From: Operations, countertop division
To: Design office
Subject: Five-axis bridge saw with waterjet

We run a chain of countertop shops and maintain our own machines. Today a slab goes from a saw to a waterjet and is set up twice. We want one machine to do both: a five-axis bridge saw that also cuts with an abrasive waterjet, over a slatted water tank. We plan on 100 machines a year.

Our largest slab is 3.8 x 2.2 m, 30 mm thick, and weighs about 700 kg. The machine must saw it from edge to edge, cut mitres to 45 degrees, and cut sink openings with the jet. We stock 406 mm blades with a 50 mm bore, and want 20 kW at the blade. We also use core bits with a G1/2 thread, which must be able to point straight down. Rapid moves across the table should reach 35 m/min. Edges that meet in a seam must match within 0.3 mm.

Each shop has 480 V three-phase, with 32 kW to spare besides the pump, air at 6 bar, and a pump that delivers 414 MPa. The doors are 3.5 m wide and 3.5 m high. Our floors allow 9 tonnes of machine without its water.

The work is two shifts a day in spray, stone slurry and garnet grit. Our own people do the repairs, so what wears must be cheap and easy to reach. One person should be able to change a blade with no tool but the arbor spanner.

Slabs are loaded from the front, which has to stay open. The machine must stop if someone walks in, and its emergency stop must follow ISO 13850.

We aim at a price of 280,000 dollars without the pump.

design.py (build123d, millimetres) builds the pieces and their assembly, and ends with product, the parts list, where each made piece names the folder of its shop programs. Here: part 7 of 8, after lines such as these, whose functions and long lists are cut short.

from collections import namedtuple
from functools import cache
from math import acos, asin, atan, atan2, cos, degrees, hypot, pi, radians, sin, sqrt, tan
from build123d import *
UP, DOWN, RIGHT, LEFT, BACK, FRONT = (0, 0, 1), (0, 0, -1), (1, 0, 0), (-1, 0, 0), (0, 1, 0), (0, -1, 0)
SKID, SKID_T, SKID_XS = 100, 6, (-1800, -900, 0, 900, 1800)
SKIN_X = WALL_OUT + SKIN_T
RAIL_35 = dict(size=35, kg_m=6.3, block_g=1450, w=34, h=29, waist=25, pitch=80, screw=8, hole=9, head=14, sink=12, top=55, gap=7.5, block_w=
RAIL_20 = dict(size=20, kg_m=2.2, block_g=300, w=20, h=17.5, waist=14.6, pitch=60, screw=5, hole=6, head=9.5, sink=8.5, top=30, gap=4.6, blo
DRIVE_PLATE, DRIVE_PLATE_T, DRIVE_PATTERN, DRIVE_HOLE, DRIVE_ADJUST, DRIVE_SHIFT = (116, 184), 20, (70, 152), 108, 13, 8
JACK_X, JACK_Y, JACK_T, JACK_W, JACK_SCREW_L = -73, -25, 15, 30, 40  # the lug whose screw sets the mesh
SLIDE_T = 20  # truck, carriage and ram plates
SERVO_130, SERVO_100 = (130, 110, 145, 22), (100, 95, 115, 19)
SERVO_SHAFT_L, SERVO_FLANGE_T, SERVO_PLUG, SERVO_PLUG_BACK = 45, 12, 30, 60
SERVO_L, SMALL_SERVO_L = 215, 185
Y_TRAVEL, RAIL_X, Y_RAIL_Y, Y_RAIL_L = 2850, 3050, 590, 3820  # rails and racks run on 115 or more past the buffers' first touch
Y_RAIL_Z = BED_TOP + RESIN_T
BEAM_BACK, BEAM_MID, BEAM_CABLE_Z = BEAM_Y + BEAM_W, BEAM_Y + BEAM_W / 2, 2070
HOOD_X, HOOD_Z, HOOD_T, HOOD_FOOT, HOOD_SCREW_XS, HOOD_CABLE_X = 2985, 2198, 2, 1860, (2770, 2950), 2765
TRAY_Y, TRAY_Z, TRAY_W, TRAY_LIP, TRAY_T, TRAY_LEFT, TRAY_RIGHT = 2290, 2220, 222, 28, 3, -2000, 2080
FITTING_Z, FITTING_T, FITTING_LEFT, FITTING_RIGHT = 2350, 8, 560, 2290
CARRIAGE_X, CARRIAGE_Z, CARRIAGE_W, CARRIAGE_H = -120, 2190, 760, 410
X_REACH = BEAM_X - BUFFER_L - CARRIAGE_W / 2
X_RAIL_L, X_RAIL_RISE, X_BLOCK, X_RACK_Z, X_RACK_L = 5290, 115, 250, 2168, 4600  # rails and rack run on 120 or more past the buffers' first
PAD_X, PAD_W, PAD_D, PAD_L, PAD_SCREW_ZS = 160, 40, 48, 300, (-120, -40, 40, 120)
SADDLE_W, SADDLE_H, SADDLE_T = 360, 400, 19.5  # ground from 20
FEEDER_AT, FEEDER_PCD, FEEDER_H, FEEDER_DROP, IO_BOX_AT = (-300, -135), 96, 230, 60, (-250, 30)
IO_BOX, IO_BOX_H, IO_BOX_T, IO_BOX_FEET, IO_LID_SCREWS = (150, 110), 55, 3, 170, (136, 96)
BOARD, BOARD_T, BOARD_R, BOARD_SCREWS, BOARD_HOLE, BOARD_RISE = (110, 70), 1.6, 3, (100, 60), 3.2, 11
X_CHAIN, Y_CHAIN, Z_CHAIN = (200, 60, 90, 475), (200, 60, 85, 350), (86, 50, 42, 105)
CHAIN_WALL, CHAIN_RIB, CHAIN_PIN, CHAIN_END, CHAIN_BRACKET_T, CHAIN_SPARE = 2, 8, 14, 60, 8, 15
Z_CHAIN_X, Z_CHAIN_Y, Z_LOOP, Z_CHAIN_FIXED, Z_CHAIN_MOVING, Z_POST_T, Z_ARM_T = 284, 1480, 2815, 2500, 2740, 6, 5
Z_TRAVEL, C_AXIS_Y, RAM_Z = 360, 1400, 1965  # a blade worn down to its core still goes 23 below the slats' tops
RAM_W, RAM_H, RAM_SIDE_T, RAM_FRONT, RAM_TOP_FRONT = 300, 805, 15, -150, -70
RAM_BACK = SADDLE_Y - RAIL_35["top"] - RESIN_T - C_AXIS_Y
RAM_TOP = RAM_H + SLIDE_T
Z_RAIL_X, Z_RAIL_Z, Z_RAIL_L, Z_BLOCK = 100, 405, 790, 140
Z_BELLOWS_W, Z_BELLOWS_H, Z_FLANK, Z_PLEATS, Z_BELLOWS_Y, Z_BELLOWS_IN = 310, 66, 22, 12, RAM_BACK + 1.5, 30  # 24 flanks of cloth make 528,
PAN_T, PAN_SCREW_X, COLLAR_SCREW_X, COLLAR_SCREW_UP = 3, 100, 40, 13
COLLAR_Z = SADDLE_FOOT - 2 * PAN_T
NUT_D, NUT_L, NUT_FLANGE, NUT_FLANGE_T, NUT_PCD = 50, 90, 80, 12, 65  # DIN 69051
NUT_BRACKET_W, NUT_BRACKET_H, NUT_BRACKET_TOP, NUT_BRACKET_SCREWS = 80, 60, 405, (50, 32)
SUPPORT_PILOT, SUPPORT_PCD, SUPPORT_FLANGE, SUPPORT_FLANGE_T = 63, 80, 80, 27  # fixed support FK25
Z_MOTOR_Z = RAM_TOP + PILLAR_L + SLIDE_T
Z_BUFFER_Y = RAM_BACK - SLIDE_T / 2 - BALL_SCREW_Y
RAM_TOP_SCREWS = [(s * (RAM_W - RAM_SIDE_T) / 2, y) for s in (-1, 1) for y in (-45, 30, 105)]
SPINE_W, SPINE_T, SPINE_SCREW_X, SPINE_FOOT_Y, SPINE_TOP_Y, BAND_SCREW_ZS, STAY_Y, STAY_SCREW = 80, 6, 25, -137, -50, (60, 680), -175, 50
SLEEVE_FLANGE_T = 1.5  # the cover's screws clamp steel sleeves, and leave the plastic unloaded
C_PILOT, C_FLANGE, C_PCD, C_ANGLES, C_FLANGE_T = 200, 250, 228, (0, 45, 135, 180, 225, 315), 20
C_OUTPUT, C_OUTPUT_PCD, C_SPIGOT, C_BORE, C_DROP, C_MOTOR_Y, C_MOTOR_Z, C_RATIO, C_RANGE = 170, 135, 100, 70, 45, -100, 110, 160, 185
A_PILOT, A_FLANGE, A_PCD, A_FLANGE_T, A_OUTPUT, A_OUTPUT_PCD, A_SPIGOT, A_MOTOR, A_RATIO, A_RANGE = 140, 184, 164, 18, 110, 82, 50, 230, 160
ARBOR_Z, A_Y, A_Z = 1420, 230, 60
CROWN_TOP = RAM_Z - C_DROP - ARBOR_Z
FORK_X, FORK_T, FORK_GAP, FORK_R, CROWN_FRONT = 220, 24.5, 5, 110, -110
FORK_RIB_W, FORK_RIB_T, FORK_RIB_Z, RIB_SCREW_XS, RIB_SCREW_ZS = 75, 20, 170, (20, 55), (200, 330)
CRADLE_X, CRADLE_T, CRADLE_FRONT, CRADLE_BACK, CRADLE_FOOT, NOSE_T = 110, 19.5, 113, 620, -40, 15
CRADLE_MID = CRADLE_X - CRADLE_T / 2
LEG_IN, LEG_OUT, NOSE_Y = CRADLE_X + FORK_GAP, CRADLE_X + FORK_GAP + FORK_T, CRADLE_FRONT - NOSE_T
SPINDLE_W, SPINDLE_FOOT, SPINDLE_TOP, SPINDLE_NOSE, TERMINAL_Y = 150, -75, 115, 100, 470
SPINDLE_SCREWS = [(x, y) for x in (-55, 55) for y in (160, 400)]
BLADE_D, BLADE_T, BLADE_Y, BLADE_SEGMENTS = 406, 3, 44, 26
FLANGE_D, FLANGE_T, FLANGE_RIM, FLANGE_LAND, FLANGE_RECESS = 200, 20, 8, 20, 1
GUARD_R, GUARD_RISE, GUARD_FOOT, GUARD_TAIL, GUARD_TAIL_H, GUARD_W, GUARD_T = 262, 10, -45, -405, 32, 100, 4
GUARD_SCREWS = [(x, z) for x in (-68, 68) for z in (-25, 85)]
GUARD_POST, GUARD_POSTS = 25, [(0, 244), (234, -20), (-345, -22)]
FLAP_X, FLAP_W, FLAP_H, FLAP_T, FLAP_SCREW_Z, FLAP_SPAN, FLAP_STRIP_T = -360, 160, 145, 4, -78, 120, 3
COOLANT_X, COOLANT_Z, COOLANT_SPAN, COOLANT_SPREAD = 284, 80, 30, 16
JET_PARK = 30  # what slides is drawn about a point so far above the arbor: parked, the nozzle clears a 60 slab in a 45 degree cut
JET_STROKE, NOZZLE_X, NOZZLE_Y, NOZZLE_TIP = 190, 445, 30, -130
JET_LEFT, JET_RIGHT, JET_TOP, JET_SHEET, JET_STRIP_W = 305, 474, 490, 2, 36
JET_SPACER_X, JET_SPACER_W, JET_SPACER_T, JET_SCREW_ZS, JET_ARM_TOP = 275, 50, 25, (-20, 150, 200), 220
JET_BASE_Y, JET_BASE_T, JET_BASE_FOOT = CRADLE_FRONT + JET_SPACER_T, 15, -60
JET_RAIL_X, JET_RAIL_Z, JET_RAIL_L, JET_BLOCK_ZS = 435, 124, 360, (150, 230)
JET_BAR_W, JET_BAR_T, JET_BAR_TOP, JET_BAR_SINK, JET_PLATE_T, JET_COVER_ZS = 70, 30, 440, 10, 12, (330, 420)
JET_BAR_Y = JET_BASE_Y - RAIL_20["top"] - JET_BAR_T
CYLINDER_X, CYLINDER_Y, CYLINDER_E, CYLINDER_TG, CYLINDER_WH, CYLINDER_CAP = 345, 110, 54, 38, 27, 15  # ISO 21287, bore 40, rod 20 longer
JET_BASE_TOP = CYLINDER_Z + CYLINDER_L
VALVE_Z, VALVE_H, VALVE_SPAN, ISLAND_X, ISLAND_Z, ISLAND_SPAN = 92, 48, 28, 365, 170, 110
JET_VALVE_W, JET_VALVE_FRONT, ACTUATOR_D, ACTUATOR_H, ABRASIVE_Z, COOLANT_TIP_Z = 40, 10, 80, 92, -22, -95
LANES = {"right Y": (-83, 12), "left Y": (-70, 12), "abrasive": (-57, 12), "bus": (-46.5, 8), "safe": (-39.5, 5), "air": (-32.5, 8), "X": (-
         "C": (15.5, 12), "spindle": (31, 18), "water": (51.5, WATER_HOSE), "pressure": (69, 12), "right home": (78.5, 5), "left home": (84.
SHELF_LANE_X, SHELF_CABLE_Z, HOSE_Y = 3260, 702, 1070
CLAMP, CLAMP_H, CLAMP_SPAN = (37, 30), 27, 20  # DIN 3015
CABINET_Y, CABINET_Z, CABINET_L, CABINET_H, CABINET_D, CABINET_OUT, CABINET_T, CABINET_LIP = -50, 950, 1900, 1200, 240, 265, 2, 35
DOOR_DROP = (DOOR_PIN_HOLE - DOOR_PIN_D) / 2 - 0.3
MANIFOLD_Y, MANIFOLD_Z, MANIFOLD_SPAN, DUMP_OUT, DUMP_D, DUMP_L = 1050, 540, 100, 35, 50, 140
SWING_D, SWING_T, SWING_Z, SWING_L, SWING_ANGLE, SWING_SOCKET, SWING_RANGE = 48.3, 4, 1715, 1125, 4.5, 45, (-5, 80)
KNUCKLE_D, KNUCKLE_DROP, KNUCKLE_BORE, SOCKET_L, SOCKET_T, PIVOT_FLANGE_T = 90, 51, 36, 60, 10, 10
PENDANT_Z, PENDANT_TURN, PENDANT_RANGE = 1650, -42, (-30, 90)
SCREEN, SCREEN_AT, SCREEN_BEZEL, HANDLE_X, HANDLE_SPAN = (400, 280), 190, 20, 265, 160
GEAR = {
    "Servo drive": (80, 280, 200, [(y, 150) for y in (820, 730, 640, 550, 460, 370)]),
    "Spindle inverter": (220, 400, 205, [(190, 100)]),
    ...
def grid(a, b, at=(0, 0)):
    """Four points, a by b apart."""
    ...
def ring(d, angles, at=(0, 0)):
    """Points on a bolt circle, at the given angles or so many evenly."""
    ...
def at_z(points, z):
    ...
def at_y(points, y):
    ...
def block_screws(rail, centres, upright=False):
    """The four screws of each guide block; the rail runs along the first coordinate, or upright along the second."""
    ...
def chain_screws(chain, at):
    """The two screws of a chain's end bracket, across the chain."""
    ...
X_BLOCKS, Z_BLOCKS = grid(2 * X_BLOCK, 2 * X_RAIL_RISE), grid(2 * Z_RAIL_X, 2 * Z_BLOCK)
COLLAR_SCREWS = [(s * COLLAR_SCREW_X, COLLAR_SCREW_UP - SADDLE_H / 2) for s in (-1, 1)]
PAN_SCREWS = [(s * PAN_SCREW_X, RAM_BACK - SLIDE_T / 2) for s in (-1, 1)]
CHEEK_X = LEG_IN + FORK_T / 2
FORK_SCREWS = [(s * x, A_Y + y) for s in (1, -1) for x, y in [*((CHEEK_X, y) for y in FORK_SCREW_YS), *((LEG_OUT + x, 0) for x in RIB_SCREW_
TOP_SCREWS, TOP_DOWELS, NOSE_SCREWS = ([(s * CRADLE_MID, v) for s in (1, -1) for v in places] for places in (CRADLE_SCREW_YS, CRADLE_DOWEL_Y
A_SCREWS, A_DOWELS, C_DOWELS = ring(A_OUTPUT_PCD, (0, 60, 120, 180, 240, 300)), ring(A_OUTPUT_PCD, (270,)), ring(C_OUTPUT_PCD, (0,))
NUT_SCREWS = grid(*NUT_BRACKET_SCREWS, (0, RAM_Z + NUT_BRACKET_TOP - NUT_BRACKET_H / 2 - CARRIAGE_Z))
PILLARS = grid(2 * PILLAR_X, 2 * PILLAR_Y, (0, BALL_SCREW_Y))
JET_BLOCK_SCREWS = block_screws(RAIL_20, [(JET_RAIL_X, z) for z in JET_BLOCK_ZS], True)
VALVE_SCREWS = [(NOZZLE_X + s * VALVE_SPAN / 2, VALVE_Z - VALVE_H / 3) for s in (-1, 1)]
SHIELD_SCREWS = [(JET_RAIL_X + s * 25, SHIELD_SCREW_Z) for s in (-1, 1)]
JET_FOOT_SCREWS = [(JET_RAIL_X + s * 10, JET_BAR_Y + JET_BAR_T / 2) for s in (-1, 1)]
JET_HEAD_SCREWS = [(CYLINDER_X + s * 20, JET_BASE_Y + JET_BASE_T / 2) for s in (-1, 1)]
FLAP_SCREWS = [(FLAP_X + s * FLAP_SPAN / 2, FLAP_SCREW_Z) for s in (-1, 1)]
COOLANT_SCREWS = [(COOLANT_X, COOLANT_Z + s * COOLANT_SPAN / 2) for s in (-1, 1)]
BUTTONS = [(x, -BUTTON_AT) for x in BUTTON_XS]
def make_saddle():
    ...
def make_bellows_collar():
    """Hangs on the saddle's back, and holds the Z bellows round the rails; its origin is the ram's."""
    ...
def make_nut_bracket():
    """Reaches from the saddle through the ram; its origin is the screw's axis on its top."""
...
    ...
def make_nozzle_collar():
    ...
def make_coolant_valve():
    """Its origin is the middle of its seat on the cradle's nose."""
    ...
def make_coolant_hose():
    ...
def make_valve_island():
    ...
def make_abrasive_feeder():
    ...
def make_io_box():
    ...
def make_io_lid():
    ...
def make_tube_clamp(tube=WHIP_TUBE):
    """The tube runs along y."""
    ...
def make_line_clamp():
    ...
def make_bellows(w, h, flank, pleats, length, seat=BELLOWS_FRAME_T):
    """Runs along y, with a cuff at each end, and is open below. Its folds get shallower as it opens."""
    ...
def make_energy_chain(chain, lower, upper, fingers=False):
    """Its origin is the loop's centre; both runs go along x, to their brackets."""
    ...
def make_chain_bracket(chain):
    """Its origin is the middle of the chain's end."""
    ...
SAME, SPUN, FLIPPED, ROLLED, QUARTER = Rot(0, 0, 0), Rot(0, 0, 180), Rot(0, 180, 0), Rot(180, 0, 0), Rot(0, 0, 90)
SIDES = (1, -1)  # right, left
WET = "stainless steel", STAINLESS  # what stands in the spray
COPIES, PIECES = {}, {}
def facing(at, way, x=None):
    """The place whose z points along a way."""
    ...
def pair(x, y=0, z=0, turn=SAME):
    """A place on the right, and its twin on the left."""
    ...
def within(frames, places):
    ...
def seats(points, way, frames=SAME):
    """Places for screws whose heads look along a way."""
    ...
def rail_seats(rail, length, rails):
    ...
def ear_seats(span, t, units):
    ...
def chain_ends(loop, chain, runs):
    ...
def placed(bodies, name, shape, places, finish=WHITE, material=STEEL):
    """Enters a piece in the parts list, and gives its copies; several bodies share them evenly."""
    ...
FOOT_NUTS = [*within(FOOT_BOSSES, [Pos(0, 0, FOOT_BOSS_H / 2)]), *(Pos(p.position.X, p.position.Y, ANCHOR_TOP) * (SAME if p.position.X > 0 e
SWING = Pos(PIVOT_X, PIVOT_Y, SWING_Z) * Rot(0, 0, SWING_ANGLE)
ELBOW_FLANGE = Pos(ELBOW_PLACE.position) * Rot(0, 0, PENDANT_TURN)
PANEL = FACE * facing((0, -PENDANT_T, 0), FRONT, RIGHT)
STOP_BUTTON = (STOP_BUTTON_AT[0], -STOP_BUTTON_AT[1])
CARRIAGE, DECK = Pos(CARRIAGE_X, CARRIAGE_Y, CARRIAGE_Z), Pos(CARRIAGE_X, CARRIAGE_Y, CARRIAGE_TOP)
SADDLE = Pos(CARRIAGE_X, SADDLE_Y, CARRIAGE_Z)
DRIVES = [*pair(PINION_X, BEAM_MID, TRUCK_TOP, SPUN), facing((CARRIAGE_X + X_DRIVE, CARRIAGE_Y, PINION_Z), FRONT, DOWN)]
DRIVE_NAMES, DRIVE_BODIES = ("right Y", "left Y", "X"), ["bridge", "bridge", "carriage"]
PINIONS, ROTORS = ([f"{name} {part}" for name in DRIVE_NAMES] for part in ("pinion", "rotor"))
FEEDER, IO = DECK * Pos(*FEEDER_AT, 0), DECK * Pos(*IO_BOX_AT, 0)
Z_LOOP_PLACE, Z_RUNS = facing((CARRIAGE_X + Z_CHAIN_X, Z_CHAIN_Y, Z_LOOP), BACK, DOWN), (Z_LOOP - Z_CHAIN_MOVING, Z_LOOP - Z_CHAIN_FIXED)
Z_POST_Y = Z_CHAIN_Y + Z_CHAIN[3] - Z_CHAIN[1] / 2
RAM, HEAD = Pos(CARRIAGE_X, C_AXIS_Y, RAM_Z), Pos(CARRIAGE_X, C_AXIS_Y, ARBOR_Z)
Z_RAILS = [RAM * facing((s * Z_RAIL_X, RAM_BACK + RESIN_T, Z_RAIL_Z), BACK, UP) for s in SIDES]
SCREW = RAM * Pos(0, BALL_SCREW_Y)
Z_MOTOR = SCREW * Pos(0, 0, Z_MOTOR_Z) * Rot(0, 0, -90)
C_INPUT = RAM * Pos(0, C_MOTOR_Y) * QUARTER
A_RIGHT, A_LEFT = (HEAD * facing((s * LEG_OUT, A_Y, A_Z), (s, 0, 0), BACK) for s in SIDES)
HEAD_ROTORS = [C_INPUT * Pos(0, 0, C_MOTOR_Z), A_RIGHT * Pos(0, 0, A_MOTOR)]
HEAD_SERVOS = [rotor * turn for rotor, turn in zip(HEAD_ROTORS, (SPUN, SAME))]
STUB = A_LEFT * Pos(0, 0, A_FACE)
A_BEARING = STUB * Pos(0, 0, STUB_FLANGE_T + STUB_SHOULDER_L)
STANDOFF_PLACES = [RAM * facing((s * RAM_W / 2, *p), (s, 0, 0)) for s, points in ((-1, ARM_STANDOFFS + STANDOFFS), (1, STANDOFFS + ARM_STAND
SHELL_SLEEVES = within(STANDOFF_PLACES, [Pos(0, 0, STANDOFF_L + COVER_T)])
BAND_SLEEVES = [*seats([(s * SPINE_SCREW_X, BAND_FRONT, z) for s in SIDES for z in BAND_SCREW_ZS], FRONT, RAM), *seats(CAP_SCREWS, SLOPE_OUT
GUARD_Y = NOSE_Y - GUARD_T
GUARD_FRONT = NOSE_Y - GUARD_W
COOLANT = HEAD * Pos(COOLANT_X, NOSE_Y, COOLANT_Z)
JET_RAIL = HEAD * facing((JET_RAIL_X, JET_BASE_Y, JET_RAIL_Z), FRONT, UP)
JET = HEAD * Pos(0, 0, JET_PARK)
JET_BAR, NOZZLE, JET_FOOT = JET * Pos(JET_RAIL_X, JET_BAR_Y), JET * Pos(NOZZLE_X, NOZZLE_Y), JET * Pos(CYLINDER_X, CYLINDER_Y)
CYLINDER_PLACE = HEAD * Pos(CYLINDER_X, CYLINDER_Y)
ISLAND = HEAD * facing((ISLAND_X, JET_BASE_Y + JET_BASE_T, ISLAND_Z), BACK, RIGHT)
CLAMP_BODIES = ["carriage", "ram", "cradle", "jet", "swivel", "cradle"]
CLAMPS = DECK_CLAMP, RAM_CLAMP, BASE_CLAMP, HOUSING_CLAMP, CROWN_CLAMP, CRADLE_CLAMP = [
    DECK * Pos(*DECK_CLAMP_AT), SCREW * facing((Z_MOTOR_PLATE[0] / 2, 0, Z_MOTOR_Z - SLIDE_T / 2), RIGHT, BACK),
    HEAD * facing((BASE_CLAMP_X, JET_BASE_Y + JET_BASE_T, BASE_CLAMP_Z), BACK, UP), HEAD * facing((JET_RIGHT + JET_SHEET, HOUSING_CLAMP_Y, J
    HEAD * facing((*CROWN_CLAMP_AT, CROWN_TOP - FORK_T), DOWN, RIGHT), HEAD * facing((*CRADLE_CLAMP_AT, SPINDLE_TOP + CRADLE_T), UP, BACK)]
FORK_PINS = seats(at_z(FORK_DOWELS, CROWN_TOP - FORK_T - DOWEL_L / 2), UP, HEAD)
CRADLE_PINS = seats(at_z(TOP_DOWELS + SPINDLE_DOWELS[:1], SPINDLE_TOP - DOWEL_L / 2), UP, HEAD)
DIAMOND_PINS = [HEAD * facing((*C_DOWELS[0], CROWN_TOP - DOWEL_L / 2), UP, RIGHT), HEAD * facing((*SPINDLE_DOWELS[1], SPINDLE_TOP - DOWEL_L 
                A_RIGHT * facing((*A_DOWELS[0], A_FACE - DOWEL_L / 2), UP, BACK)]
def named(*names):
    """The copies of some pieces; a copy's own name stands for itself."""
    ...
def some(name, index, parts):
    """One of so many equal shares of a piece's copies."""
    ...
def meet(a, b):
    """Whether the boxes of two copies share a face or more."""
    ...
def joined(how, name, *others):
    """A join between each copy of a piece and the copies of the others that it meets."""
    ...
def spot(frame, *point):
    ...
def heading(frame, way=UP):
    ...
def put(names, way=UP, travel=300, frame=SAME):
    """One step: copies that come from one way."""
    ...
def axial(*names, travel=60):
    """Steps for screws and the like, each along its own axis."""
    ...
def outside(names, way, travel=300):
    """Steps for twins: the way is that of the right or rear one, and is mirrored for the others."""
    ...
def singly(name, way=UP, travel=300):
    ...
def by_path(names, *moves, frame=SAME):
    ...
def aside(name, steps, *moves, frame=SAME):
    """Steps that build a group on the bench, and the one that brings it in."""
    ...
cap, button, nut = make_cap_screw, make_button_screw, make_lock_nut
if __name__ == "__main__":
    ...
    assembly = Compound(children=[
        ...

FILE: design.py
        *placed(CLAMP_BODIES[:4], "Tube clamp", make_tube_clamp(), CLAMPS[:4]),  # Tube clamp
        *placed(CLAMP_BODIES[4:], "Line clamp", make_line_clamp(), CLAMPS[4:]),  # Line clamp
        *placed(CLAMP_BODIES, "Clamp screw", cap(6, 40), ear_seats(CLAMP_SPAN, CLAMP_H, CLAMPS), *WET),  # Clamp screw
        *placed("jet", "Clamp nut", nut(6), seats(at_z(ring(CLAMP_SPAN, (0, 180)), -JET_SHEET), DOWN, HOUSING_CLAMP), *WET),  # Clamp nut
        *placed("carriage", "Abrasive feeder", make_abrasive_feeder(), FEEDER),  # Abrasive feeder
        *placed("carriage", "Feeder screw", cap(6, 16), seats(at_z(ring(FEEDER_PCD, (0, 180)), 6), UP, FEEDER)),  # Feeder screw
        *placed("carriage", "IO box", make_io_box(), IO),  # IO box
        *placed("carriage", "Box screw", button(5, 12), ear_seats(IO_BOX_FEET, IO_BOX_T, IO)),  # Box screw
        *placed("carriage", "IO board", make_io_board(), IO * Pos(0, 0, BOARD_RISE), "green plastic", "FR4"),  # IO board
        *placed("carriage", "Board screw", cap(3, 8), seats(at_z(grid(*BOARD_SCREWS), BOARD_RISE + BOARD_T), UP, IO)),  # Board screw
        *placed("carriage", "IO lid", make_io_lid(), IO * Pos(0, 0, IO_BOX_H)),  # IO lid
        *placed("carriage", "Lid screw", button(4, 12), seats(at_z(grid(*IO_LID_SCREWS), IO_BOX_H + IO_BOX_T), UP, IO)),  # Lid screw
        *placed("carriage", "Saddle", make_saddle(), SADDLE),  # Saddle
        *placed("carriage", "Saddle screw", cap(12, 40), seats([(s * PAD_X, 0, z) for s in SIDES for z in PAD_SCREW_ZS], FRONT, SADDLE)),  # Saddle screw
        *placed("carriage", "Z block", make_guide_block(RAIL_35), [rail * Pos(CARRIAGE_Z + s * Z_BLOCK - RAM_Z - Z_RAIL_Z) for s in SIDES for rail in Z_RAILS]),  # Z block
        *placed("carriage", "Z block screw", cap(8, 30), seats(at_y(block_screws(RAIL_35, Z_BLOCKS, True), SADDLE_T), BACK, SADDLE)),  # Z block screw
        *placed("carriage", "Nut bracket", make_nut_bracket(), SCREW * Pos(0, 0, NUT_BRACKET_TOP), "blackened steel"),  # Nut bracket
        *placed("carriage", "Bracket screw", cap(10, 35), seats(at_y(NUT_SCREWS, SADDLE_T), BACK, SADDLE)),  # Bracket screw
        *placed("carriage", "Z buffer", make_z_buffer(), [SCREW * facing((0, Z_BUFFER_Y, z), way) for z, way in ((NUT_BRACKET_TOP, UP), (NUT_BRACKET_TOP - NUT_BRACKET_H, DOWN))]),  # Z buffer
        *placed("carriage", "Bellows collar", make_bellows_collar(), RAM, *WET),  # Bellows collar
        *placed("carriage", "Collar screw", button(5, 12), seats(at_y(COLLAR_SCREWS, SADDLE_T + PAN_T), BACK, SADDLE), *WET),  # Collar screw

        *placed("carriage", "Z bellows", make_bellows(Z_BELLOWS_W, Z_BELLOWS_H, Z_FLANK, Z_PLEATS, COLLAR_Z + SLIDE_T, seat=0), RAM * facing((0, Z_BELLOWS_Y, -SLIDE_T), BACK, LEFT)),  # Z bellows
        *placed("carriage", "Ball nut", make_ball_nut(), SCREW * Pos(0, 0, NUT_BRACKET_TOP)),  # Ball nut
        *placed("carriage", "Nut screw", cap(8, 25), seats(at_z(ring(NUT_PCD, 4), NUT_BRACKET_TOP + NUT_FLANGE_T), UP, SCREW)),  # Nut screw
        *placed("carriage", "Z chain", make_energy_chain(Z_CHAIN, *Z_RUNS), Z_LOOP_PLACE),  # Z chain
        *placed(["ram", "carriage"], "Z chain bracket", make_chain_bracket(Z_CHAIN), chain_ends(Z_LOOP_PLACE, Z_CHAIN, Z_RUNS)),  # Z chain bracket
        *placed(["carriage", "ram"], "Z chain screw", cap(6, 12), seats([(x, y, z + CHAIN_END / 2) for y, z in ((Z_POST_Y - Z_POST_T, Z_CHAIN_FIXED), (Z_POST_Y - 2 * Z_CHAIN[3] - Z_ARM_T, Z_CHAIN_MOVING)) for x in chain_screws(Z_CHAIN, CARRIAGE_X + Z_CHAIN_X)], FRONT)),  # Z chain screw
        # ram
        *placed("ram", "Ram back", make_ram_back(), RAM * Pos(0, RAM_BACK)),  # Ram back
        *placed("ram", "Ram side", make_ram_side(), within(RAM, pair((RAM_W - RAM_SIDE_T) / 2))),  # Ram side
        *placed("ram", "Ram foot", make_ram_foot(), RAM),  # Ram foot
        *placed("ram", "Ram top", make_ram_top(), RAM * Pos(0, 0, RAM_H)),  # Ram top
        *placed("ram", "Ram top screw", cap(8, 35), seats(at_z(RAM_TOP_SCREWS, RAM_TOP), UP, RAM)),  # Ram top screw
        *placed("ram", "Bellows pan", make_bellows_pan(), RAM * Pos(0, 0, -SLIDE_T), *WET),  # Bellows pan
        *placed("ram", "Pan screw", button(5, 12), seats(at_z(PAN_SCREWS, -SLIDE_T - PAN_T), DOWN, RAM), *WET),  # Pan screw
        *placed("ram", "Z rail resin", make_rail_resin(RAIL_35, Z_RAIL_L), Z_RAILS),  # Z rail resin
        *placed("ram", "Z rail", make_rail(RAIL_35, Z_RAIL_L), Z_RAILS),  # Z rail
        *placed("ram", "Z rail screw", cap(8, 35), rail_seats(RAIL_35, Z_RAIL_L, Z_RAILS)),  # Z rail screw
        *placed("Z screw", "Ball screw", make_ball_screw(), SCREW),  # Ball screw
        *placed("ram", "Screw support", make_screw_support(), SCREW),  # Screw support
        *placed("Z screw", "Support sleeve", make_support_sleeve(), SCREW),  # Support sleeve
        *placed("ram", "Support flange screw", cap(8, 45), seats(at_z(ring(SUPPORT_PCD, 4), RAM_TOP + SUPPORT_FLANGE_T), UP, SCREW)),  # Support flange screw
        *placed("Z screw", "Coupling", make_coupling(), SCREW),  # Coupling
        *placed("Z screw", "Coupling set screw", make_set_screw(), seats([(0, -d / 2 - 10, z) for d, z in COUPLING_SCREWS], FRONT, SCREW)),  # Coupling set screw
        *placed("ram", "Motor pillar", make_motor_pillar(), [RAM * Pos(x, y, RAM_TOP) for x, y in PILLARS], "blackened steel"),  # Motor pillar
        *placed("ram", "Z motor plate", make_z_motor_plate(), SCREW * Pos(0, 0, Z_MOTOR_Z - SLIDE_T), "blackened steel"),  # Z motor plate
        *placed("ram", "Pillar screw", cap(10, 150), seats(at_z(PILLARS, Z_MOTOR_Z), UP, RAM)),  # Pillar screw
        *placed("ram", "Z servo", make_servo(SERVO_130, SERVO_L, SLIDE_SERVO, 9500), Z_MOTOR),  # Z servo
        *placed("Z screw", "Z servo rotor", make_rotor(SERVO_130, SERVO_L, SLIDE_SERVO), SCREW * Pos(0, 0, Z_MOTOR_Z)),  # Z servo rotor
        *placed("ram", "Z servo screw", cap(8, 25), seats(at_z(ring(SERVO_130[2], 4), SERVO_FLANGE_T), UP, Z_MOTOR)),  # Z servo screw
        *placed("ram", "C reducer", make_c_reducer(), RAM),  # C reducer
        *placed("swivel", "C output", make_c_output(), RAM),  # C output
        *placed("C rotor", "C input", make_c_input(), C_INPUT),  # C input
        *placed("ram", "C reducer screw", cap(10, 40), seats(at_z(ring(C_PCD, C_ANGLES), C_FLANGE_T), UP, RAM)),  # C reducer screw
        *placed(["ram", "swivel"], "Head servo", make_servo(SERVO_100, SMALL_SERVO_L, HEAD_SERVO, 4700), HEAD_SERVOS),  # Head servo
        *placed(["C rotor", "A rotor"], "Head servo rotor", make_rotor(SERVO_100, SMALL_SERVO_L, HEAD_SERVO), HEAD_ROTORS),  # Head servo rotor
        *placed(["C rotor", "A rotor"], "Head set screw", make_set_screw(), [*seats([hub_screw(SERVO_100, C_MOTOR_Z)], LEFT, C_INPUT), *seats([hub_screw(SERVO_100, A_MOTOR)], LEFT, A_RIGHT)]),  # Head set screw
        *placed(["ram", "swivel"], "Head servo screw", cap(8, 25), seats(at_z(ring(SERVO_100[2], 4), SERVO_FLANGE_T), UP, HEAD_SERVOS)),  # Head servo screw
        *placed("ram", "Band spine", make_band_spine(), RAM),  # Band spine
        *placed("ram", "Band stay", make_band_stay(), RAM),  # Band stay
        *placed("ram", "Spine screw", cap(6, 16), seats([(s * SPINE_SCREW_X, SPINE_FOOT_Y, -SLIDE_T - SPINE_T) for s in SIDES], DOWN, RAM)),  # Spine screw
        *placed("ram", "Stay screw", cap(6, 35), seats([(s * SPINE_SCREW_X, SPINE_TOP_Y, RAM_TOP + SPINE_T) for s in SIDES], UP, RAM)),  # Stay screw
        *placed("ram", "Standoff", make_standoff(), STANDOFF_PLACES),  # Standoff
        *placed("ram", "Right shell", make_right_shell(), RAM, RED, "ABS"),  # Right shell
        *placed("ram", "Left shell", make_left_shell(), RAM, RED, "ABS"),  # Left shell
        *placed("ram", "Shell sleeve", make_sleeve(), SHELL_SLEEVES),  # Shell sleeve
        *placed("ram", "Shell screw", button(6, 16), within(SHELL_SLEEVES[:-2], [Pos(0, 0, SLEEVE_FLANGE_T)]), *WET),  # Shell screw
        *placed("ram", "Z chain arm", make_z_chain_arm(), RAM),  # Z chain arm
        *placed("ram", "Chain arm screw", button(6, 20), within(SHELL_SLEEVES[-2:], [Pos(0, 0, SLEEVE_FLANGE_T + Z_ARM_T)]), *WET),  # Chain arm screw
        *placed("ram", "Front band", make_front_band(), RAM * BAND_PLANE.location, BLUE, "ABS"),  # Front band
        *placed("ram", "Cap band", make_cap_band(), RAM * CAP_PLANE.location, BLUE, "ABS"),  # Cap band
        *placed("ram", "Band sleeve", make_sleeve(), BAND_SLEEVES),  # Band sleeve
        *placed("ram", "Band screw", button(6, 12), within(BAND_SLEEVES, [Pos(0, 0, SLEEVE_FLANGE_T)]), *WET),  # Band screw
        # fork
        *placed("swivel", "Fork crown", make_fork_crown(), HEAD * Pos(0, 0, CROWN_TOP)),  # Fork crown
        *placed("swivel", "Fork cheek", make_fork_cheek(), within(HEAD, pair(CHEEK_X, A_Y, A_Z))),  # Fork cheek
        *placed("swivel", "Fork rib", make_fork_rib(), within(HEAD, pair(LEG_OUT, A_Y, 0, SPUN))),  # Fork rib
        *placed("swivel", "Fork dowel", make_dowel(), FORK_PINS),  # Fork dowel
        *placed("swivel", "Fork screw", cap(10, 45), seats(at_z(FORK_SCREWS, CROWN_TOP), UP, HEAD), *WET),  # Fork screw
        *placed("swivel", "Rib screw", cap(10, 90), [HEAD * facing((s * (LEG_OUT + FORK_RIB_W), A_Y, z), (s, 0, 0)) for s in SIDES for z in RIB_SCREW_ZS], *WET),  # Rib screw
        *placed("swivel", "Crown screw", cap(10, 40), seats(at_z(ring(C_OUTPUT_PCD, 8), CROWN_TOP - FORK_T), DOWN, HEAD)),  # Crown screw
        *placed("swivel", "A reducer", make_a_reducer(), A_RIGHT),  # A reducer
        *placed("cradle", "A output", make_a_output(), A_RIGHT),  # A output
        *placed("A rotor", "A input", make_input(SERVO_100, A_INPUT_FOOT, A_MOTOR, A_REDUCER), A_RIGHT),  # A input
        *placed("swivel", "Bearing cap", make_bearing_cap(), A_LEFT, *WET),  # Bearing cap
        *placed("swivel", "Outer ring", make_outer_ring(), A_BEARING),  # Outer ring
        *placed("cradle", "Inner ring", make_inner_ring(), A_BEARING),  # Inner ring
        *placed("swivel", "Cheek screw", cap(8, 40), seats(at_z(ring(A_PCD, 6), A_FLANGE_T), UP, [A_RIGHT, A_LEFT])),  # Cheek screw
        # cradle, spindle and guard
        *placed("cradle", "Cradle side", make_cradle_side(), within(HEAD, pair(CRADLE_MID, A_Y, A_Z))),  # Cradle side
        *placed("cradle", "Cradle top", make_cradle_top(), HEAD * Pos(0, 0, SPINDLE_TOP)),  # Cradle top
        *placed("cradle", "Cradle nose", make_cradle_nose(), HEAD * Pos(0, NOSE_Y)),  # Cradle nose
        *placed("cradle", "Cradle dowel", make_dowel(), CRADLE_PINS),  # Cradle dowel
        *placed(["swivel", "cradle", "cradle"], "Diamond pin", make_diamond_pin(), DIAMOND_PINS),  # Diamond pin
        *placed("cradle", "Top screw", cap(10, 40), seats(at_z(TOP_SCREWS, SPINDLE_TOP + CRADLE_T), UP, HEAD), *WET),  # Top screw
        *placed("cradle", "Nose screw", cap(8, 30), seats(at_y(NOSE_SCREWS, NOSE_Y), FRONT, HEAD), *WET),  # Nose screw
        *placed("cradle", "Stub axle", make_stub_axle(), STUB, *WET),  # Stub axle
        *placed("cradle", "Cradle screw", cap(10, 35), seats(at_z(A_SCREWS, A_FACE - CRADLE_T), DOWN, [A_RIGHT, A_LEFT])),  # Cradle screw
        *placed("cradle", "Spindle", make_spindle(), HEAD),  # Spindle
        *placed("arbor", "Arbor", make_arbor(), HEAD),  # Arbor
        *placed("cradle", "Spindle screw", cap(12, 40), seats(at_z(SPINDLE_SCREWS, SPINDLE_TOP + CRADLE_T), UP, HEAD), *WET),  # Spindle screw
        *placed("arbor", "Blade flange", make_blade_flange(), [HEAD * facing((0, BLADE_BACK, 0), BACK), HEAD * facing((0, BLADE_FRONT, 0), FRONT)], *WET),  # Blade flange
        *placed("arbor", "Blade", make_blade(), HEAD * facing((0, BLADE_Y, 0), FRONT)),  # Blade
        *placed("arbor", "Arbor nut", make_arbor_nut(), HEAD * facing((0, BLADE_FRONT - FLANGE_T, 0), FRONT)),  # Arbor nut
        *placed("cradle", "Guard back", make_guard_back(), HEAD * Pos(0, NOSE_Y), RED, ALUMINIUM),  # Guard back
        *placed("cradle", "Guard band", make_guard_band(), HEAD * Pos(0, GUARD_Y), RED, ALUMINIUM),  # Guard band
        *placed("cradle", "Guard post", make_guard_post(), [HEAD * Pos(p) for p in at_y(GUARD_POSTS, GUARD_Y)], RED, "aluminium 6061-T6"),  # Guard post
        *placed("cradle", "Guard screw", button(8, 16), seats(at_y(GUARD_SCREWS, GUARD_Y), FRONT, HEAD), *WET),  # Guard screw
        *placed("cradle", "Guard face", make_guard_face(), HEAD * Pos(0, GUARD_FRONT + GUARD_T), RED, ALUMINIUM),  # Guard face
        *placed("cradle", "Guard knob", make_star_knob(), seats(at_y(GUARD_POSTS, GUARD_FRONT), FRONT, HEAD)),  # Guard knob
        *placed("cradle", "Splash flap", make_splash_flap(), HEAD * Pos(FLAP_X, GUARD_Y, FLAP_SCREW_Z), "#a89a70 plastic", "rubber"),  # Splash flap
        *placed("cradle", "Flap strip", make_flap_strip(), HEAD * Pos(FLAP_X, GUARD_Y - FLAP_T, FLAP_SCREW_Z), *WET),  # Flap strip
        *placed("cradle", "Flap screw", button(6, 20), seats(at_y(FLAP_SCREWS, GUARD_Y - FLAP_T - FLAP_STRIP_T), FRONT, HEAD), *WET),  # Flap screw
        *placed("cradle", "Flap nut", nut(6), seats(at_y(FLAP_SCREWS, NOSE_Y), BACK, HEAD), *WET),  # Flap nut
        *placed("cradle", "Coolant cock", make_coolant_valve(), COOLANT),  # Coolant cock
        *placed("cradle", "Coolant hose", make_coolant_hose(), seats([(COOLANT_X - 12, BLADE_Y + s * COOLANT_SPREAD, COOLANT_TIP_Z) for s in SIDES], LEFT, HEAD)),  # Coolant hose
        *placed("cradle", "Coolant screw", cap(5, 30), seats(at_y(COOLANT_SCREWS, NOSE_Y - 20), FRONT, HEAD), *WET),  # Coolant screw
        # jet
        *placed("cradle", "Jet spacer", make_jet_spacer(), HEAD * Pos(JET_SPACER_X, CRADLE_FRONT), "aluminium", "aluminium 6061-T6"),  # Jet spacer
        *placed("cradle", "Jet base", make_jet_base(), HEAD * Pos(0, JET_BASE_Y), "aluminium", "aluminium 6061-T6"),  # Jet base
        *placed("cradle", "Jet base screw", cap(8, 55), seats([(JET_SPACER_X, JET_BASE_Y + JET_BASE_T, z) for z in JET_SCREW_ZS], BACK, HEAD), *WET),  # Jet base screw
        *placed("cradle", "Jet rail", make_rail(RAIL_20, JET_RAIL_L), JET_RAIL),  # Jet rail
        *placed("cradle", "Jet rail screw", cap(5, 20), rail_seats(RAIL_20, JET_RAIL_L, JET_RAIL), *WET),  # Jet rail screw
        *placed("cradle", "Cylinder plate", make_cylinder_plate(), CYLINDER_PLACE * Pos(0, 0, JET_BASE_TOP), "aluminium", "aluminium 6061-T6"),  # Cylinder plate
        *placed("cradle", "Air cylinder", make_cylinder(), CYLINDER_PLACE),  # Air cylinder
        *placed("jet", "Piston rod", make_piston_rod(), CYLINDER_PLACE),  # Piston rod
        *placed("cradle", "Cylinder screw", cap(6, 25), seats(at_z(grid(CYLINDER_TG, CYLINDER_TG, (CYLINDER_X, CYLINDER_Y)) + JET_HEAD_SCREWS, JET_BASE_TOP + JET_PLATE_T), UP, HEAD), *WET),  # Cylinder screw
        *placed("cradle", "Valve island", make_valve_island(), ISLAND),  # Valve island
        *placed("cradle", "Island screw", cap(5, 16), ear_seats(ISLAND_SPAN, 6, ISLAND), *WET),  # Island screw
        *placed("jet", "Jet block", make_guide_block(RAIL_20), [JET_RAIL * Pos(z + JET_PARK - JET_RAIL_Z) for z in JET_BLOCK_ZS]),  # Jet block
        *placed("jet", "Jet bar", make_jet_bar(), JET_BAR, "aluminium", "aluminium 6061-T6"),  # Jet bar
        *placed("jet", "Jet block screw", cap(5, 25), seats(at_y(JET_BLOCK_SCREWS, JET_BAR_Y + JET_BAR_SINK), FRONT, JET), *WET),  # Jet block screw
        *placed("jet", "Jet foot", make_jet_foot(), JET_FOOT, "aluminium", "aluminium 6061-T6"),  # Jet foot
        *placed("jet", "Foot screw", cap(6, 25), seats(at_z(JET_FOOT_SCREWS, 0), DOWN, JET), *WET),  # Foot screw
        *placed("jet", "Rod nut", make_thin_nut(10, 1.25), JET_FOOT * ROLLED, *WET),  # Rod nut
        *placed("jet", "Jet housing", make_jet_housing(), JET_BAR, WHITE, ALUMINIUM),  # Jet housing
        *placed("jet", "Jet cap", make_jet_cap(), JET_BAR * Pos(0, 0, JET_TOP - JET_SHEET), WHITE, ALUMINIUM),  # Jet cap
        *placed("jet", "Housing strip", make_housing_strip(), JET_BAR, WHITE, ALUMINIUM),  # Housing strip
        *placed("jet", "Housing screw", button(5, 12), seats([(0, -JET_SHEET, z) for z in JET_COVER_ZS], FRONT, JET_BAR), *WET),  # Housing screw
        *placed("jet", "Splash shield", make_splash_shield(), NOZZLE, *WET),  # Splash shield
        *placed("jet", "Shield screw", cap(6, 20), seats(at_y(SHIELD_SCREWS, SHIELD_Y), FRONT, JET), *WET),  # Shield screw
        *placed("jet", "Jet valve", make_jet_valve(), NOZZLE),  # Jet valve
        *placed("jet", "Valve actuator", make_valve_actuator(), NOZZLE),  # Valve actuator
        *placed("jet", "Cutting head", make_cutting_head(), NOZZLE),  # Cutting head
        *placed("jet", "Nozzle collar", make_nozzle_collar(), NOZZLE),  # Nozzle collar
        *placed("jet", "Valve screw", cap(6, 80), seats(at_y(VALVE_SCREWS, JET_VALVE_FRONT), FRONT, JET), *WET),  # Valve screw
    ])

    welds = {
        "Tank floor": ("Tank floor", "Tank skid", "Tank side", "Tank end", "Drain end"),
        "Tank skid": ("Foot boss",),
        "Tank side": ("Tank end", "Drain end", "Tank rib", "Front rim", "Rear rim", "Support lug", "Front ledge"),
        "Tank rib": ("Tank skid", "Front rim", "Rear rim"),
        "Side rim": ("Drain end", "Rim cap", "Rim gusset", "Front rim", "Rear rim"),
        "Fence rim": ("Tank end", "Rim cap", "Rim gusset", "Front rim", "Rear rim"),
        "Rim gusset": ("Tank end", "Drain end"),
        "Stop store": ("Front rim",),
        "Drain end": ("Drain nipple", "Sludge nipple", "Overflow pipe", "Earth stud"),
        "Rinse pipe": ("Rinse tail",),
        "Flush nipple": ("Drain end", "Tank end"),
        "Stop pad": ("Stop bar", "Long stop bar"),
        "Stop pin": ("Stop bar", "Long stop bar"),
        "Wall sill": ("Anchor plate", "Wall post", "Tie post", "Wall skin", "Cabinet skin", "Wall end"),
        "Wall top": ("Wall post", "Tie post", "Wall skin", "Cabinet skin", "Wall end", "Rail bed", "Bellows end", "Y tray arm", "Pendant stub"),
        "Wall post": ("Wall skin", "Cabinet skin", "Cord boss", "Cord eye"),
        "Rail bed": ("Y rack seat", "Limit dog"),
        "Y tray": ("Y tray arm", "Front tray"),
        "Front tray": ("Y tray arm",),
        "Cable shelf": ("Cabinet skin", "Earth stud"),
        "Pivot plate": ("Pendant stub",),
        "Floor tie": ("Tie flange", "Tie knee"),
        "Tie flange": ("Tie knee",),
        "Wing bar": ("Wing foot", "Wing plate", "Barrier arm", "Wing cap"),
        "Wing foot": ("Wing plate",),
        "Cabinet shell": ("Cabinet end", "Mains end", "Cabinet frame", "Earth stud"),
        "Cabinet frame": ("Cabinet end", "Mains end", "Door boss", "Door pin"),
        "Cabinet door": ("Door stud",),
        "Pendant back": ("Pendant boss", "Pendant face"),
        "Pendant side": ("Pendant back", "Pendant face", "Pendant desk"),
        "Beam shell": ("Beam shell", "Diaphragm", "Beam face", "Beam end", "Tray arm", "Fitting rail"),
        "Beam face": ("Beam face", "Diaphragm", "Beam end", "Rail seat", "Rack seat", "Limit dog"),
        "Truck plate": ("Beam end", "Pedestal", "Truck rib", "Truck apron", "Truck skirt", "Jack lug"),
        "Pedestal": ("Beam end", "Truck rib", "Ramp strut"),
        "Truck rib": ("Truck apron",),
        "X tray": ("Tray arm", "Window tray", "Ramp floor"),
        "Window tray": ("Tray arm",),
        "Ramp floor": ("Ramp strut", "Ramp side", "Turn cover"),
        "Carriage base": ("Carriage side", "Carriage top", "Saddle pad", "Jack lug"),
        "Carriage top": ("Carriage side", "Z chain post"),
        "Mast floor": ("Mast web", "Mast cap", "Gauge panel"),
        "Ram side": ("Ram back", "Ram foot"),
        "Ram foot": ("Ram back",),
        "Guard back": ("Guard band", "Guard post"),
        "Jet housing": ("Jet cap", "Housing strip"),
    }
    resins = {"Y rail resin": "Rail bed", "Y rack resin": "Y rack seat", "X rail resin": "Rail seat", "X rack resin": "Rack seat", "Z rail resin": "Ram back", "Block resin": "Truck plate"}
    dowel_seats = [*named("Saddle pad"), *sorted(named("Fork cheek") * 2), *sorted(named("Cradle side") * 2), "Spindle-1", "Fork crown-1", "Spindle-1", "Cradle side-1"]

    def foot_steps(index, parts):
        """A skid or an anchor plate, with its two levelling feet."""
        pairs = len(FOOT_NUTS) // 2
        return aside(f"feet {index + 1}", [*parts, *put(some("Levelling foot", index, pairs), DOWN, 150), *put(some("Foot nut", index, pairs), UP, 150)], (0, 0, 400))

    def stop_steps(index, bar):
        frame = COPIES[bar].place
        steps = [*put(bar), *put(some("Stop pin", index, 6), DOWN, 50, frame), *(step for pad, s in zip(some("Stop pad", index, 6), SIDES) for step in put(pad, (0, s, 0), 50, frame))]
        return aside(f"slab stop {index + 1}", steps, (0, 0, 400))

    def tie_steps(index, *moves):
        steps = [*put(some("Floor tie", index, 2)), *(step for name in ("Tie flange", "Tie knee", "Tread strip") for step in put(some(name, index, 2), UP, 1000))]
        return aside(f"tie {index + 1}", steps, *moves)

    def wing_steps(index):
        steps = [*put(some("Wing foot", index, 2)), *(step for name in ("Wing bar", "Wing plate", "Barrier arm", "Wing cap") for step in put(some(name, index, 2), UP, 500))]
        return aside(f"wing {index + 1}", steps, (0, -300, 0))

    def poured(*names):
        return [{"put": named(*names), "in_place": "poured"}]

    def rail_steps(axis, along):
        """Each rail comes with its blocks on, which are pushed aside for the screws under them."""
        blocks, screws, rails = (named(f"{axis} {name}") for name in ("block", "rail screw", "rail"))
        covered = [screw for screw in screws if any(meet(screw, runner) for runner in blocks)]
        steps = poured(f"{axis} rail resin", f"{axis} rack resin")
        for rail in rails:
            mine = sorted((runner for runner in blocks if meet(runner, rail)), key=lambda runner: COPIES[runner].place.position.dot(Vector(along)))
            steps += aside(f"{rail} with blocks", [*put(rail), *(step for runner in mine for step in put(runner, along, X_RAIL_L))], (0, 0, 400), frame=COPIES[rail].place)
        pushed = {runner: [-200 * v for v in along] for runner in blocks}
        return [*steps, *axial(*(screw for screw in screws if screw not in covered)), *({**step, "aside": pushed} for step in axial(*covered)), *axial(f"{axis} rack", travel=300), *axial(f"{axis} rack screw")]

    def drive_steps(index):
        frame = DRIVES[index]
        mine = {name: some(name, index, 3) for name in PIECES if name.startswith(("Drive ", "Gearbox", "Pinion", "End ", "Jack ", "Rack servo"))}
        bench = [*put(mine["Drive plate"]), *put(mine["Gearbox"] + mine["Gearbox output"] + mine["Gearbox input"], UP, 150, frame), *axial(*mine["Gearbox screw"], travel=120),
                 *put(mine["Pinion"], DOWN, 100, frame), *axial(*mine["End washer"]), *axial(*mine["End screw"]), *put(mine["Rack servo"] + mine["Rack servo rotor"], UP, 100, frame),
                 *axial(*mine["Rack servo screw"], *mine["Gearbox set screw"], travel=220)]
        jack = [*put(mine["Jack screw"]), *put(mine["Jack nut"], RIGHT, 50, frame)]
        return [*aside(f"{DRIVE_NAMES[index]} drive", bench, (-DRIVE_SHIFT, 0, 0), (0, 0, 700), frame=frame), *axial(*mine["Drive washer"], travel=700), *axial(*mine["Drive screw"], travel=700),
                *aside(f"{DRIVE_NAMES[index]} jack", jack, (-JACK_SCREW_L + 5, 0, 0), (0, 0, 700), frame=frame)]

    def chain_steps(name):
        bench = [*put(name), *put(name + " bracket", RIGHT, CHAIN_END, COPIES[name + "-1"].place)]
        return [{"group": name, "steps": bench}, {"put": ["@" + name], "in_place": "threaded"}, *axial(name + " screw", travel=30)]

    def clamp_steps(index):
        return [*axial(named("Tube clamp", "Line clamp")[index]), *axial(*some("Clamp screw", index, len(CLAMPS)))]

    def swivel_steps(index):
        return [*axial(*some("Pressure swivel", index, 2), *some("Swivel stem", index, 2)), *axial(*some("Swivel screw", index, 2), travel=120)]

    def leg_steps(index, steps):
        """A cheek of the fork and a side of the cradle, joined on the bench while a driver reaches the screws between them."""
        dowels = named("Fork dowel")[2 * index:2 * index + 2] + named("Cradle dowel")[2 * index:2 * index + 2]
        return aside(f"leg {index + 1}", [*steps, *axial(*some("Cheek screw", index, 2)), *axial(*dowels)], (0, 0, -20), (400 * SIDES[index], 0, 0))

    tank_steps = [
        *(step for k, skid in enumerate(named("Tank skid")) for step in foot_steps(k, [*put(skid), *put(some("Foot boss", k, len(SKID_XS)), RIGHT)])),
        *singly("Tank floor"), *put("Tank side", UP, 900), *put(["Tank end", "Drain end"], UP, 900), *put("Tank rib", UP, 900), *put(["Front rim", "Rear rim"]), *put("Overflow pipe", RIGHT, 400),
        *outside("Rim gusset", RIGHT, 400), *put(["Side rim", "Fence rim"]), *outside("Rim cap", BACK), *put("Support lug"), *put("Front ledge"), *put("Stop store", FRONT),
        *axial("Drain nipple", "Sludge nipple", "Flush nipple", "Earth stud-1", travel=400), *axial("Drain valve", "Sludge cap"), *put("Wear plate", UP, 900), *put(["Crest support", "Trough support"]),
        *(step for name in ("Support washer", "Support screw") for k, s in enumerate(SIDES) for step in by_path(named(name)[k::2], (40, 0, 0), (0, -s * 80, 0), (0, 0, 300))),
        *put("Slat"), *put("Fence"), *axial("Fence screw"), *axial("Fence nut", travel=130),
        *aside("rinse line", [*put("Rinse pipe"), *(step for k in range(2) for step in by_path([named("Pipe clip")[1 - k]], (-1200, 0, 0)) + by_path([named("Pipe clip")[2 + k]], (1200, 0, 0))), *axial("Rinse tail")], (0, 200, 0)),
        *axial("Clip screw"), *axial("Blade probe"), *axial("Probe screw"),
        *(step for k, bar in enumerate(named("Stop bar", "Long stop bar")) for step in stop_steps(k, bar)),
    ]
    wall_steps = [
        *(step for k, plate in enumerate(named("Anchor plate"), len(SKID_XS)) for step in foot_steps(k, put(plate))),
        *put("Wall sill"), *put(["Wall post", "Tie post"]), *put("Wall top"), *put("Wall skin", LEFT), *put("Cabinet skin", RIGHT), *outside("Wall end", BACK),
        *put("Rail bed"), *put(["Bellows end", "Y rack seat"]), *put(named("Limit dog")[:4]), *put(["Y tray arm", "Cable shelf", "Pendant stub"], RIGHT), *put("Y tray"), *put("Front tray"), *put("Pivot plate", RIGHT),
        *tie_steps(0, (0, -500, 0)), *tie_steps(1, (0, 400, 0), (0, 0, 100), (0, 1100, 0)), *outside("Tie shim", BACK), *axial("Tie screw", travel=260), *axial("Earth stud-2", "Cord boss", "Cord eye"),
        *wing_steps(0), *wing_steps(1), *axial("Wing screw"), *axial("Light barrier", "Cord switch"), *axial("Barrier screw", "Cord screw"), *rail_steps("Y", BACK), *axial("Y buffer"),
    ]
    beam_steps = [
        *put("Beam shell-1"), *put("Beam shell-2", LEFT), *put("Diaphragm", FRONT, 400), *singly("Beam face", FRONT), *outside("Beam end", RIGHT), *put(["Rail seat", "Rack seat", *named("Limit dog")[4:]], FRONT),
        *put("Truck plate", DOWN), *put(named("Jack lug")[:2], UP, 800), *outside("Pedestal", RIGHT), *outside("Truck rib", RIGHT), *put("Truck skirt", DOWN), *put("Truck apron", DOWN),
        *put(["Tray arm", "Fitting rail", "Ramp strut"], BACK, 400), *put("X tray"), *put("Window tray"), *put("Ramp floor"), *put("Ramp side"), *put("Turn cover"),
        *put(named("Cable keeper")[:3], FRONT, 400), *axial(*named("Keeper screw")[:6]), *rail_steps("X", RIGHT),
        *axial("X buffer"), *put(["Air regulator", "Water valve", "Flow switch", "Grease pump"]), *axial("Fitting screw"),
    ]
    ram_steps = [
        *put("Ram back"), *put("Ram side", FRONT), *put("Ram foot", FRONT, 400), *poured("Z rail resin"), *put("Z rail", BACK), *axial("Z rail screw"),
        *put(some("Z block", 0, 2), UP, 600), *put(some("Z block", 1, 2), DOWN, 300), *put("Saddle", BACK), *axial("Z block screw"),
        *aside("nut bracket", [*put("Nut bracket"), *axial("Z buffer")], (0, -400, 0)), *axial("Bracket screw"), *axial("Home switch-4", travel=100), *axial("Switch nut-4"),
        *put("Bellows collar", BACK), *axial("Collar screw"), *put("Z bellows", BACK), *put("Bellows pan", DOWN), *axial("Pan screw"),
        *by_path(named("C reducer", "C output", "C input"), (0, 0, 60), (0, -400, 0)), *axial("C reducer screw", travel=150),
        *put(["Head servo-1", "Head servo rotor-1"], UP, 800), *axial(*some("Head servo screw", 0, 2), "Head set screw-1", travel=220),
        *put(["Ball screw", "Ball nut"], UP, 600), *axial("Nut screw", travel=500), *aside("ram top", [*put("Ram top"), *swivel_steps(0)], (0, 0, 300)), *axial("Ram top screw"), *put(["Screw support", "Support sleeve"]), *axial("Support flange screw"),
        *put("Coupling"), *put("Motor pillar"), *put("Z motor plate"), *axial("Pillar screw", travel=170), *put(["Z servo", "Z servo rotor"]), *axial("Z servo screw", travel=250), *axial("Coupling set screw"),
        *clamp_steps(1), *put("Band spine", FRONT), *axial("Spine screw"), *put("Band stay", FRONT), *axial("Stay screw"), *axial("Standoff"),
    ]
    jet_steps = [
        *put("Jet base"), *put("Jet rail", FRONT), *axial("Jet rail screw"), *singly("Jet block", UP, 250), *put("Jet bar", FRONT), *axial("Jet block screw"),
        *put(["Air cylinder", "Piston rod"], FRONT), *put("Cylinder plate"), *axial("Cylinder screw"), *put("Jet foot", DOWN), *axial("Foot screw", "Rod nut"), *axial("Valve island"), *axial("Island screw"),
        *aside("housing", [*put("Jet housing"), *put("Jet cap"), *put("Housing strip", FRONT)], (0, -200, 0)), *axial("Housing screw"), *clamp_steps(2), *clamp_steps(3), *by_path(named("Clamp nut"), (-20, 0, 0), (0, 200, 0)),
        *put("Splash shield", FRONT), *axial("Shield screw"),
        *aside("jet valve", [*put("Jet valve"), *put("Valve actuator"), *put("Cutting head", DOWN)], (0, 0, 110), (0, -200, 0)), *axial("Valve screw", travel=100), *put("Nozzle collar", DOWN, 60),
    ]
    fork_steps = [
        *put(["Spindle", "Arbor"]), *axial("Cradle dowel-5", "Diamond pin-2"), *put("Cradle top"), *axial("Spindle screw"), *clamp_steps(5),
        *leg_steps(0, [*put(["A reducer", "A output", "A input"]), *put("Fork cheek-1", LEFT),
                       *aside("right side", [*put("Cradle side-1"), *axial("Diamond pin-3")], (-300, 0, 0)), *axial(*some("Cradle screw", 0, 2))]),
        *leg_steps(1, [*put("Cradle side-2"), *put("Stub axle", LEFT), *axial(*some("Cradle screw", 1, 2)), *put(["Inner ring", "Outer ring"], LEFT), *put("Fork cheek-2", LEFT), *put("Bearing cap", LEFT)]),
        *axial("Top screw"), *put("Fork rib", BACK), *axial("Rib screw", travel=120), *aside("crown", [*put("Fork crown"), *axial("Diamond pin-1")], (0, 0, 300)), *axial("Fork screw"), *put("Cradle nose", FRONT), *axial("Nose screw"),
    ]
    head_steps = [
        *aside("fork", fork_steps, (0, 0, -200)), *axial("Crown screw"), *clamp_steps(4), *swivel_steps(1),
        *put(["Head servo-2", "Head servo rotor-2"], RIGHT), *axial(*some("Head servo screw", 1, 2), "Head set screw-2", travel=220),
        *aside("guard", [*put("Guard back"), *put(["Guard band", "Guard post"], FRONT)], (0, -300, 0)), *axial("Guard screw"),
        *put("Splash flap", FRONT), *put("Flap strip", FRONT), *axial("Flap screw"), *axial("Flap nut"),
        *put("Blade flange-1", FRONT), *put("Blade", FRONT), *put("Blade flange-2", FRONT), *axial("Arbor nut"), *put("Guard face", FRONT), *axial("Guard knob"),
        *aside("coolant", [*put("Coolant cock"), *axial("Coolant hose")], (60, 0, 0), (0, -200, 0)), *axial("Coolant screw"),
        *aside("jet slide", [*jet_steps, *put("Jet spacer", FRONT)], (400, 0, 0)), *axial("Jet base screw", travel=80),
    ]
    carriage_steps = [
        *aside("carriage", [*put("Carriage base"), *put(["Carriage side", "Saddle pad", "Jack lug-3"], FRONT), *put("Carriage top"), *put("Z chain post"), *axial("Saddle dowel")], (0, -400, 0)), *axial("Carriage screw"),
        *axial("Home switch-3", travel=100), *axial("Switch nut-3"), *put("X bellows frame", FRONT), *put(["Right bellows", "Left bellows"], FRONT), *axial("Beam bellows screw", "Carriage bellows screw", travel=30),
        *aside("ram", ram_steps, (0, -600, 0)), *axial("Saddle screw"), *head_steps,
        *put(["Right shell", "Left shell"], FRONT, 600), *axial("Shell sleeve"), *axial("Shell screw"), *put("Z chain arm", RIGHT, 40), *axial("Chain arm screw"),
        *put("Front band", FRONT), *put("Cap band", SLOPE_OUT), *axial("Band sleeve"), *axial("Band screw"), *drive_steps(2), *clamp_steps(0),
        *aside("mast", [*put("Mast floor"), *put("Mast web", LEFT), *put("Mast cap"), *put("Gauge panel", RIGHT), *put("Cable keeper-4", FRONT), *axial(*named("Keeper screw")[6:])], (0, 0, 900)), *axial("Mast screw"),
        *put(["Gauge", "Gauge dial"], FRONT), *axial("Pressure tee", "Hose holder"), *axial("Gauge screw", "Tee screw", "Holder screw", travel=80), *axial("Gauge nut", "Tee nut"), *put("Abrasive feeder"), *axial("Feeder screw", travel=250),
        *put("IO box"), *axial("Box screw"), *put("IO board"), *axial("Board screw"), *put("IO lid"), *axial("Lid screw"),
    ]
    control_steps = [
        *aside("cabinet", [*put("Cabinet shell"), *put("Earth stud-3", RIGHT), *put("Cabinet end", BACK), *put("Mains end", FRONT), *put("Cabinet frame", RIGHT), *axial("Door boss", "Door pin")], (400, 0, 0)),
        *put(["Gear plate", "Power plate"], RIGHT), *axial("Cabinet screw", travel=300), *axial("Hose reel", "Supply manifold"), *axial("Wall unit screw"), *axial("Wall nut", travel=400), *axial("Dump valve"),
        *axial("Cabinet grommet", "Wall grommet"), *axial("Filter fan", "Outlet filter", "Isolator", "Gland", travel=150), *axial("Bezel screw"),
        *by_path(named("Bezel nut")[:4], (0, -200, 0), (400, 0, 0)), *by_path(named("Bezel nut", "Gland nut")[4:], (0, 200, 0), (400, 0, 0)),
        *put(list(GEAR), RIGHT), *axial("Gear screw", travel=300), *put("Door gasket", RIGHT),
        *(step for k in range(2) for step in aside(f"door {k + 1}", [*put(some("Cabinet door", k, 2)), *axial(*some("Door stud", k, 2), *some("Door handle", k, 2)), *axial(*some("Door handle screw", k, 2))],
                                                   (0, 0, DOOR_DROP), (300, 0, 0))), *axial("Door screw"),
        *put(["Pivot base", "Pivot knuckle"], RIGHT), *axial("Pivot screw"), *put("Swing arm", FRONT, 100, SWING), *put(["Elbow knuckle", "Elbow flange"], FRONT, 100, SWING), *axial("Arm set screw", "Arm lock screw", "Beacon"),
        *aside("pendant", [*put("Pendant back"), *put("Pendant boss", FRONT), *put("Pendant side", DOWN, 600), *aside("face", [*put("Pendant face"), *axial("Screen nut")], (0, 0, 100), frame=PANEL),
                           *put("Pendant desk", DOWN), *put(["Handle", "Stop button", "Push button"], UP, 100, PANEL),
                           *(step for k, s in enumerate(SIDES) for step in by_path(some("Handle screw", k, 2), (0, 0, -30), (s * 150, 0, 0), (0, 0, 200), frame=PANEL)),
                           *(step for nut, (x, y) in zip(named("Button nut"), [STOP_BUTTON, *BUTTONS]) for step in by_path([nut], (0, 0, -60), (-x, -SCREEN_AT - y, 0), (0, 0, 250), frame=PANEL)),
                           *put("Screen", UP, 100, PANEL), *axial("Screen screw")], (0, 0, -100)), *axial("Pendant screw"),
    ]

    plug_x, grease_y, mains_y, run = HOOD_CABLE_X - 3, TRAY_Y + LANES["grease"][0], -CABINET_L / 2 - 180, SHELF_CABLE_Z - CABINET_Z
    relay_x, (relay_y, relay_z) = SHELF_LANE_X + LANES["water"][0] - SKIN_X, GEAR["Safety relay"][3][0]
    island_y, island_top, island_port_z = JET_BASE_Y + JET_BASE_T + 13, ISLAND_Z + 22, ISLAND_Z - 12
    port_y, water_y, dump_z = BEAM_BACK + FITTING_T + 28, BEAM_BACK + 60, MANIFOLD_Z - 120
    product = {
        "name": "Five-axis bridge sawjet",
        "yearly": 100,
        "pieces": PIECES,
        "bodies": {body: [name for name, copy in COPIES.items() if copy.body == body] for body in dict.fromkeys(copy.body for copy in COPIES.values())},
        "joins": [
            *(join for name, others in welds.items() for join in joined("weld", name, *others)),
            *joined("rests", "Slat", "Crest support", "Trough support"),
            *joined("rests", "Wear plate", "Tank floor"), *joined("rests", "Stop store", *named("Stop pad")[5:10:2]),
            *joined("rests", "Stop bar-1", "Front ledge", "Front rim"), *joined("rests", "Stop bar-2", "Front ledge", "Front rim"), *joined("rests", "Fence rim", "Stop pad"),
            *(join for resin, seat in resins.items() for join in joined("glue", resin, seat)),
            *([dowel, seat, "press"] for dowel, seat in zip(named("Saddle dowel", "Fork dowel", "Cradle dowel", "Diamond pin"), dowel_seats)),
            *joined("glue", "Tread strip", "Floor tie"), *joined("glue", "Door gasket", "Cabinet frame"), *joined("clamp", "Pipe clip", "Rinse pipe"),
            *joined("glue", "Y bellows frame", "Front bellows", "Rear bellows"), *joined("glue", "X bellows frame", "Right bellows", "Left bellows"), *joined("glue", "Z bellows", "Bellows collar", "Bellows pan"),
            *(join for axis in "XYZ" for join in joined("snap", f"{axis} chain bracket", f"{axis} chain")),
            *joined("crimp", "Gauge dial", "Gauge"),  # one unit as sold, held by its bezel
            *joined("snap", "Cabinet grommet", "Cabinet end", "Mains end"), *joined("snap", "Wall grommet", "Cabinet skin"), *joined("snap", "Hood grommet", "Motor hood"),
            *joined("press", "Inner ring", "Stub axle"), *joined("press", "Screen nut", "Pendant face"),
        ],
        "joints": [
            {"name": "Y", "type": "slide", "on": "frame", "moves": "bridge", "at": [RAIL_X, BEAM_MID, Y_RAIL_Z], "axis": BACK, "range": [-Y_TRAVEL, 0]},
            {"name": "X", "type": "slide", "on": "bridge", "moves": "carriage", "at": spot(CARRIAGE), "axis": RIGHT, "range": [-X_REACH - CARRIAGE_X, X_REACH - CARRIAGE_X]},
            {"name": "Z", "type": "slide", "on": "carriage", "moves": "ram", "at": spot(SCREW, 0, 0, NUT_BRACKET_TOP), "axis": UP, "range": [-Z_TRAVEL, 0]},
            {"name": "C", "type": "hinge", "on": "ram", "moves": "swivel", "at": spot(RAM), "axis": UP, "range": [-C_RANGE, C_RANGE]},
            {"name": "A", "type": "hinge", "on": "swivel", "moves": "cradle", "at": spot(HEAD, 0, A_Y, A_Z), "axis": RIGHT, "range": [0, A_RANGE]},
            {"name": "blade", "type": "hinge", "on": "cradle", "moves": "arbor", "at": spot(HEAD, 0, CRADLE_FRONT, 0), "axis": BACK},
            {"name": "jet", "type": "slide", "on": "cradle", "moves": "jet", "at": spot(JET_RAIL), "axis": UP, "range": [-JET_STROKE, 0]},
            *({"name": name, "type": "hinge", "on": body, "moves": name, "at": spot(drive, 0, 0, z), "axis": heading(drive)}
              for names, z in ((PINIONS, DRIVE_PLATE_T), (ROTORS, GEARBOX_TOP)) for name, body, drive in zip(names, DRIVE_BODIES, DRIVES)),
            {"name": "Z screw", "type": "hinge", "on": "ram", "moves": "Z screw", "at": spot(SCREW, 0, 0, RAM_TOP), "axis": UP},
            *({"name": name, "type": "hinge", "on": body, "moves": name, "at": spot(servo), "axis": heading(servo)} for name, body, servo in zip(("C rotor", "A rotor"), ("ram", "swivel"), HEAD_SERVOS)),
            {"name": "swing", "type": "hinge", "on": "frame", "moves": "swing arm", "at": spot(SWING, 0, 0, -KNUCKLE_DROP), "axis": UP, "range": SWING_RANGE, "holds_by": ["Pivot base-1", "Pivot knuckle-1"]},
            {"name": "pendant", "type": "hinge", "on": "swing arm", "moves": "pendant", "at": spot(ELBOW_FLANGE, 0, 0, -KNUCKLE_DROP), "axis": UP, "range": PENDANT_RANGE, "holds_by": ["Elbow knuckle-1", "Elbow flange-1"]},
        ],
        "stops": [
            {"joint": "Y", "at": -Y_TRAVEL, "between": ["Truck apron-1", "Y buffer-1"]}, {"joint": "Y", "at": 0, "between": ["Truck apron-3", "Y buffer-3"]},
            {"joint": "X", "at": X_REACH - CARRIAGE_X, "between": ["Carriage side-1", "X buffer-1"]}, {"joint": "X", "at": -X_REACH - CARRIAGE_X, "between": ["Carriage side-2", "X buffer-2"]},
            *({"joint": "Z", "at": at, "between": ["Ram back-1", buffer]} for at, buffer in zip((-Z_TRAVEL, 0), named("Z buffer"))),
            *({"joint": "jet", "at": at, "between": ["Piston rod-1", "Air cylinder-1"]} for at in (-JET_STROKE, 0)),
            *({"joint": "swing", "at": at, "between": ["Pivot knuckle-1", "Pivot base-1"]} for at in SWING_RANGE),
            *({"joint": "pendant", "at": at, "between": ["Elbow flange-1", "Elbow knuckle-1"]} for at in PENDANT_RANGE),
        ],
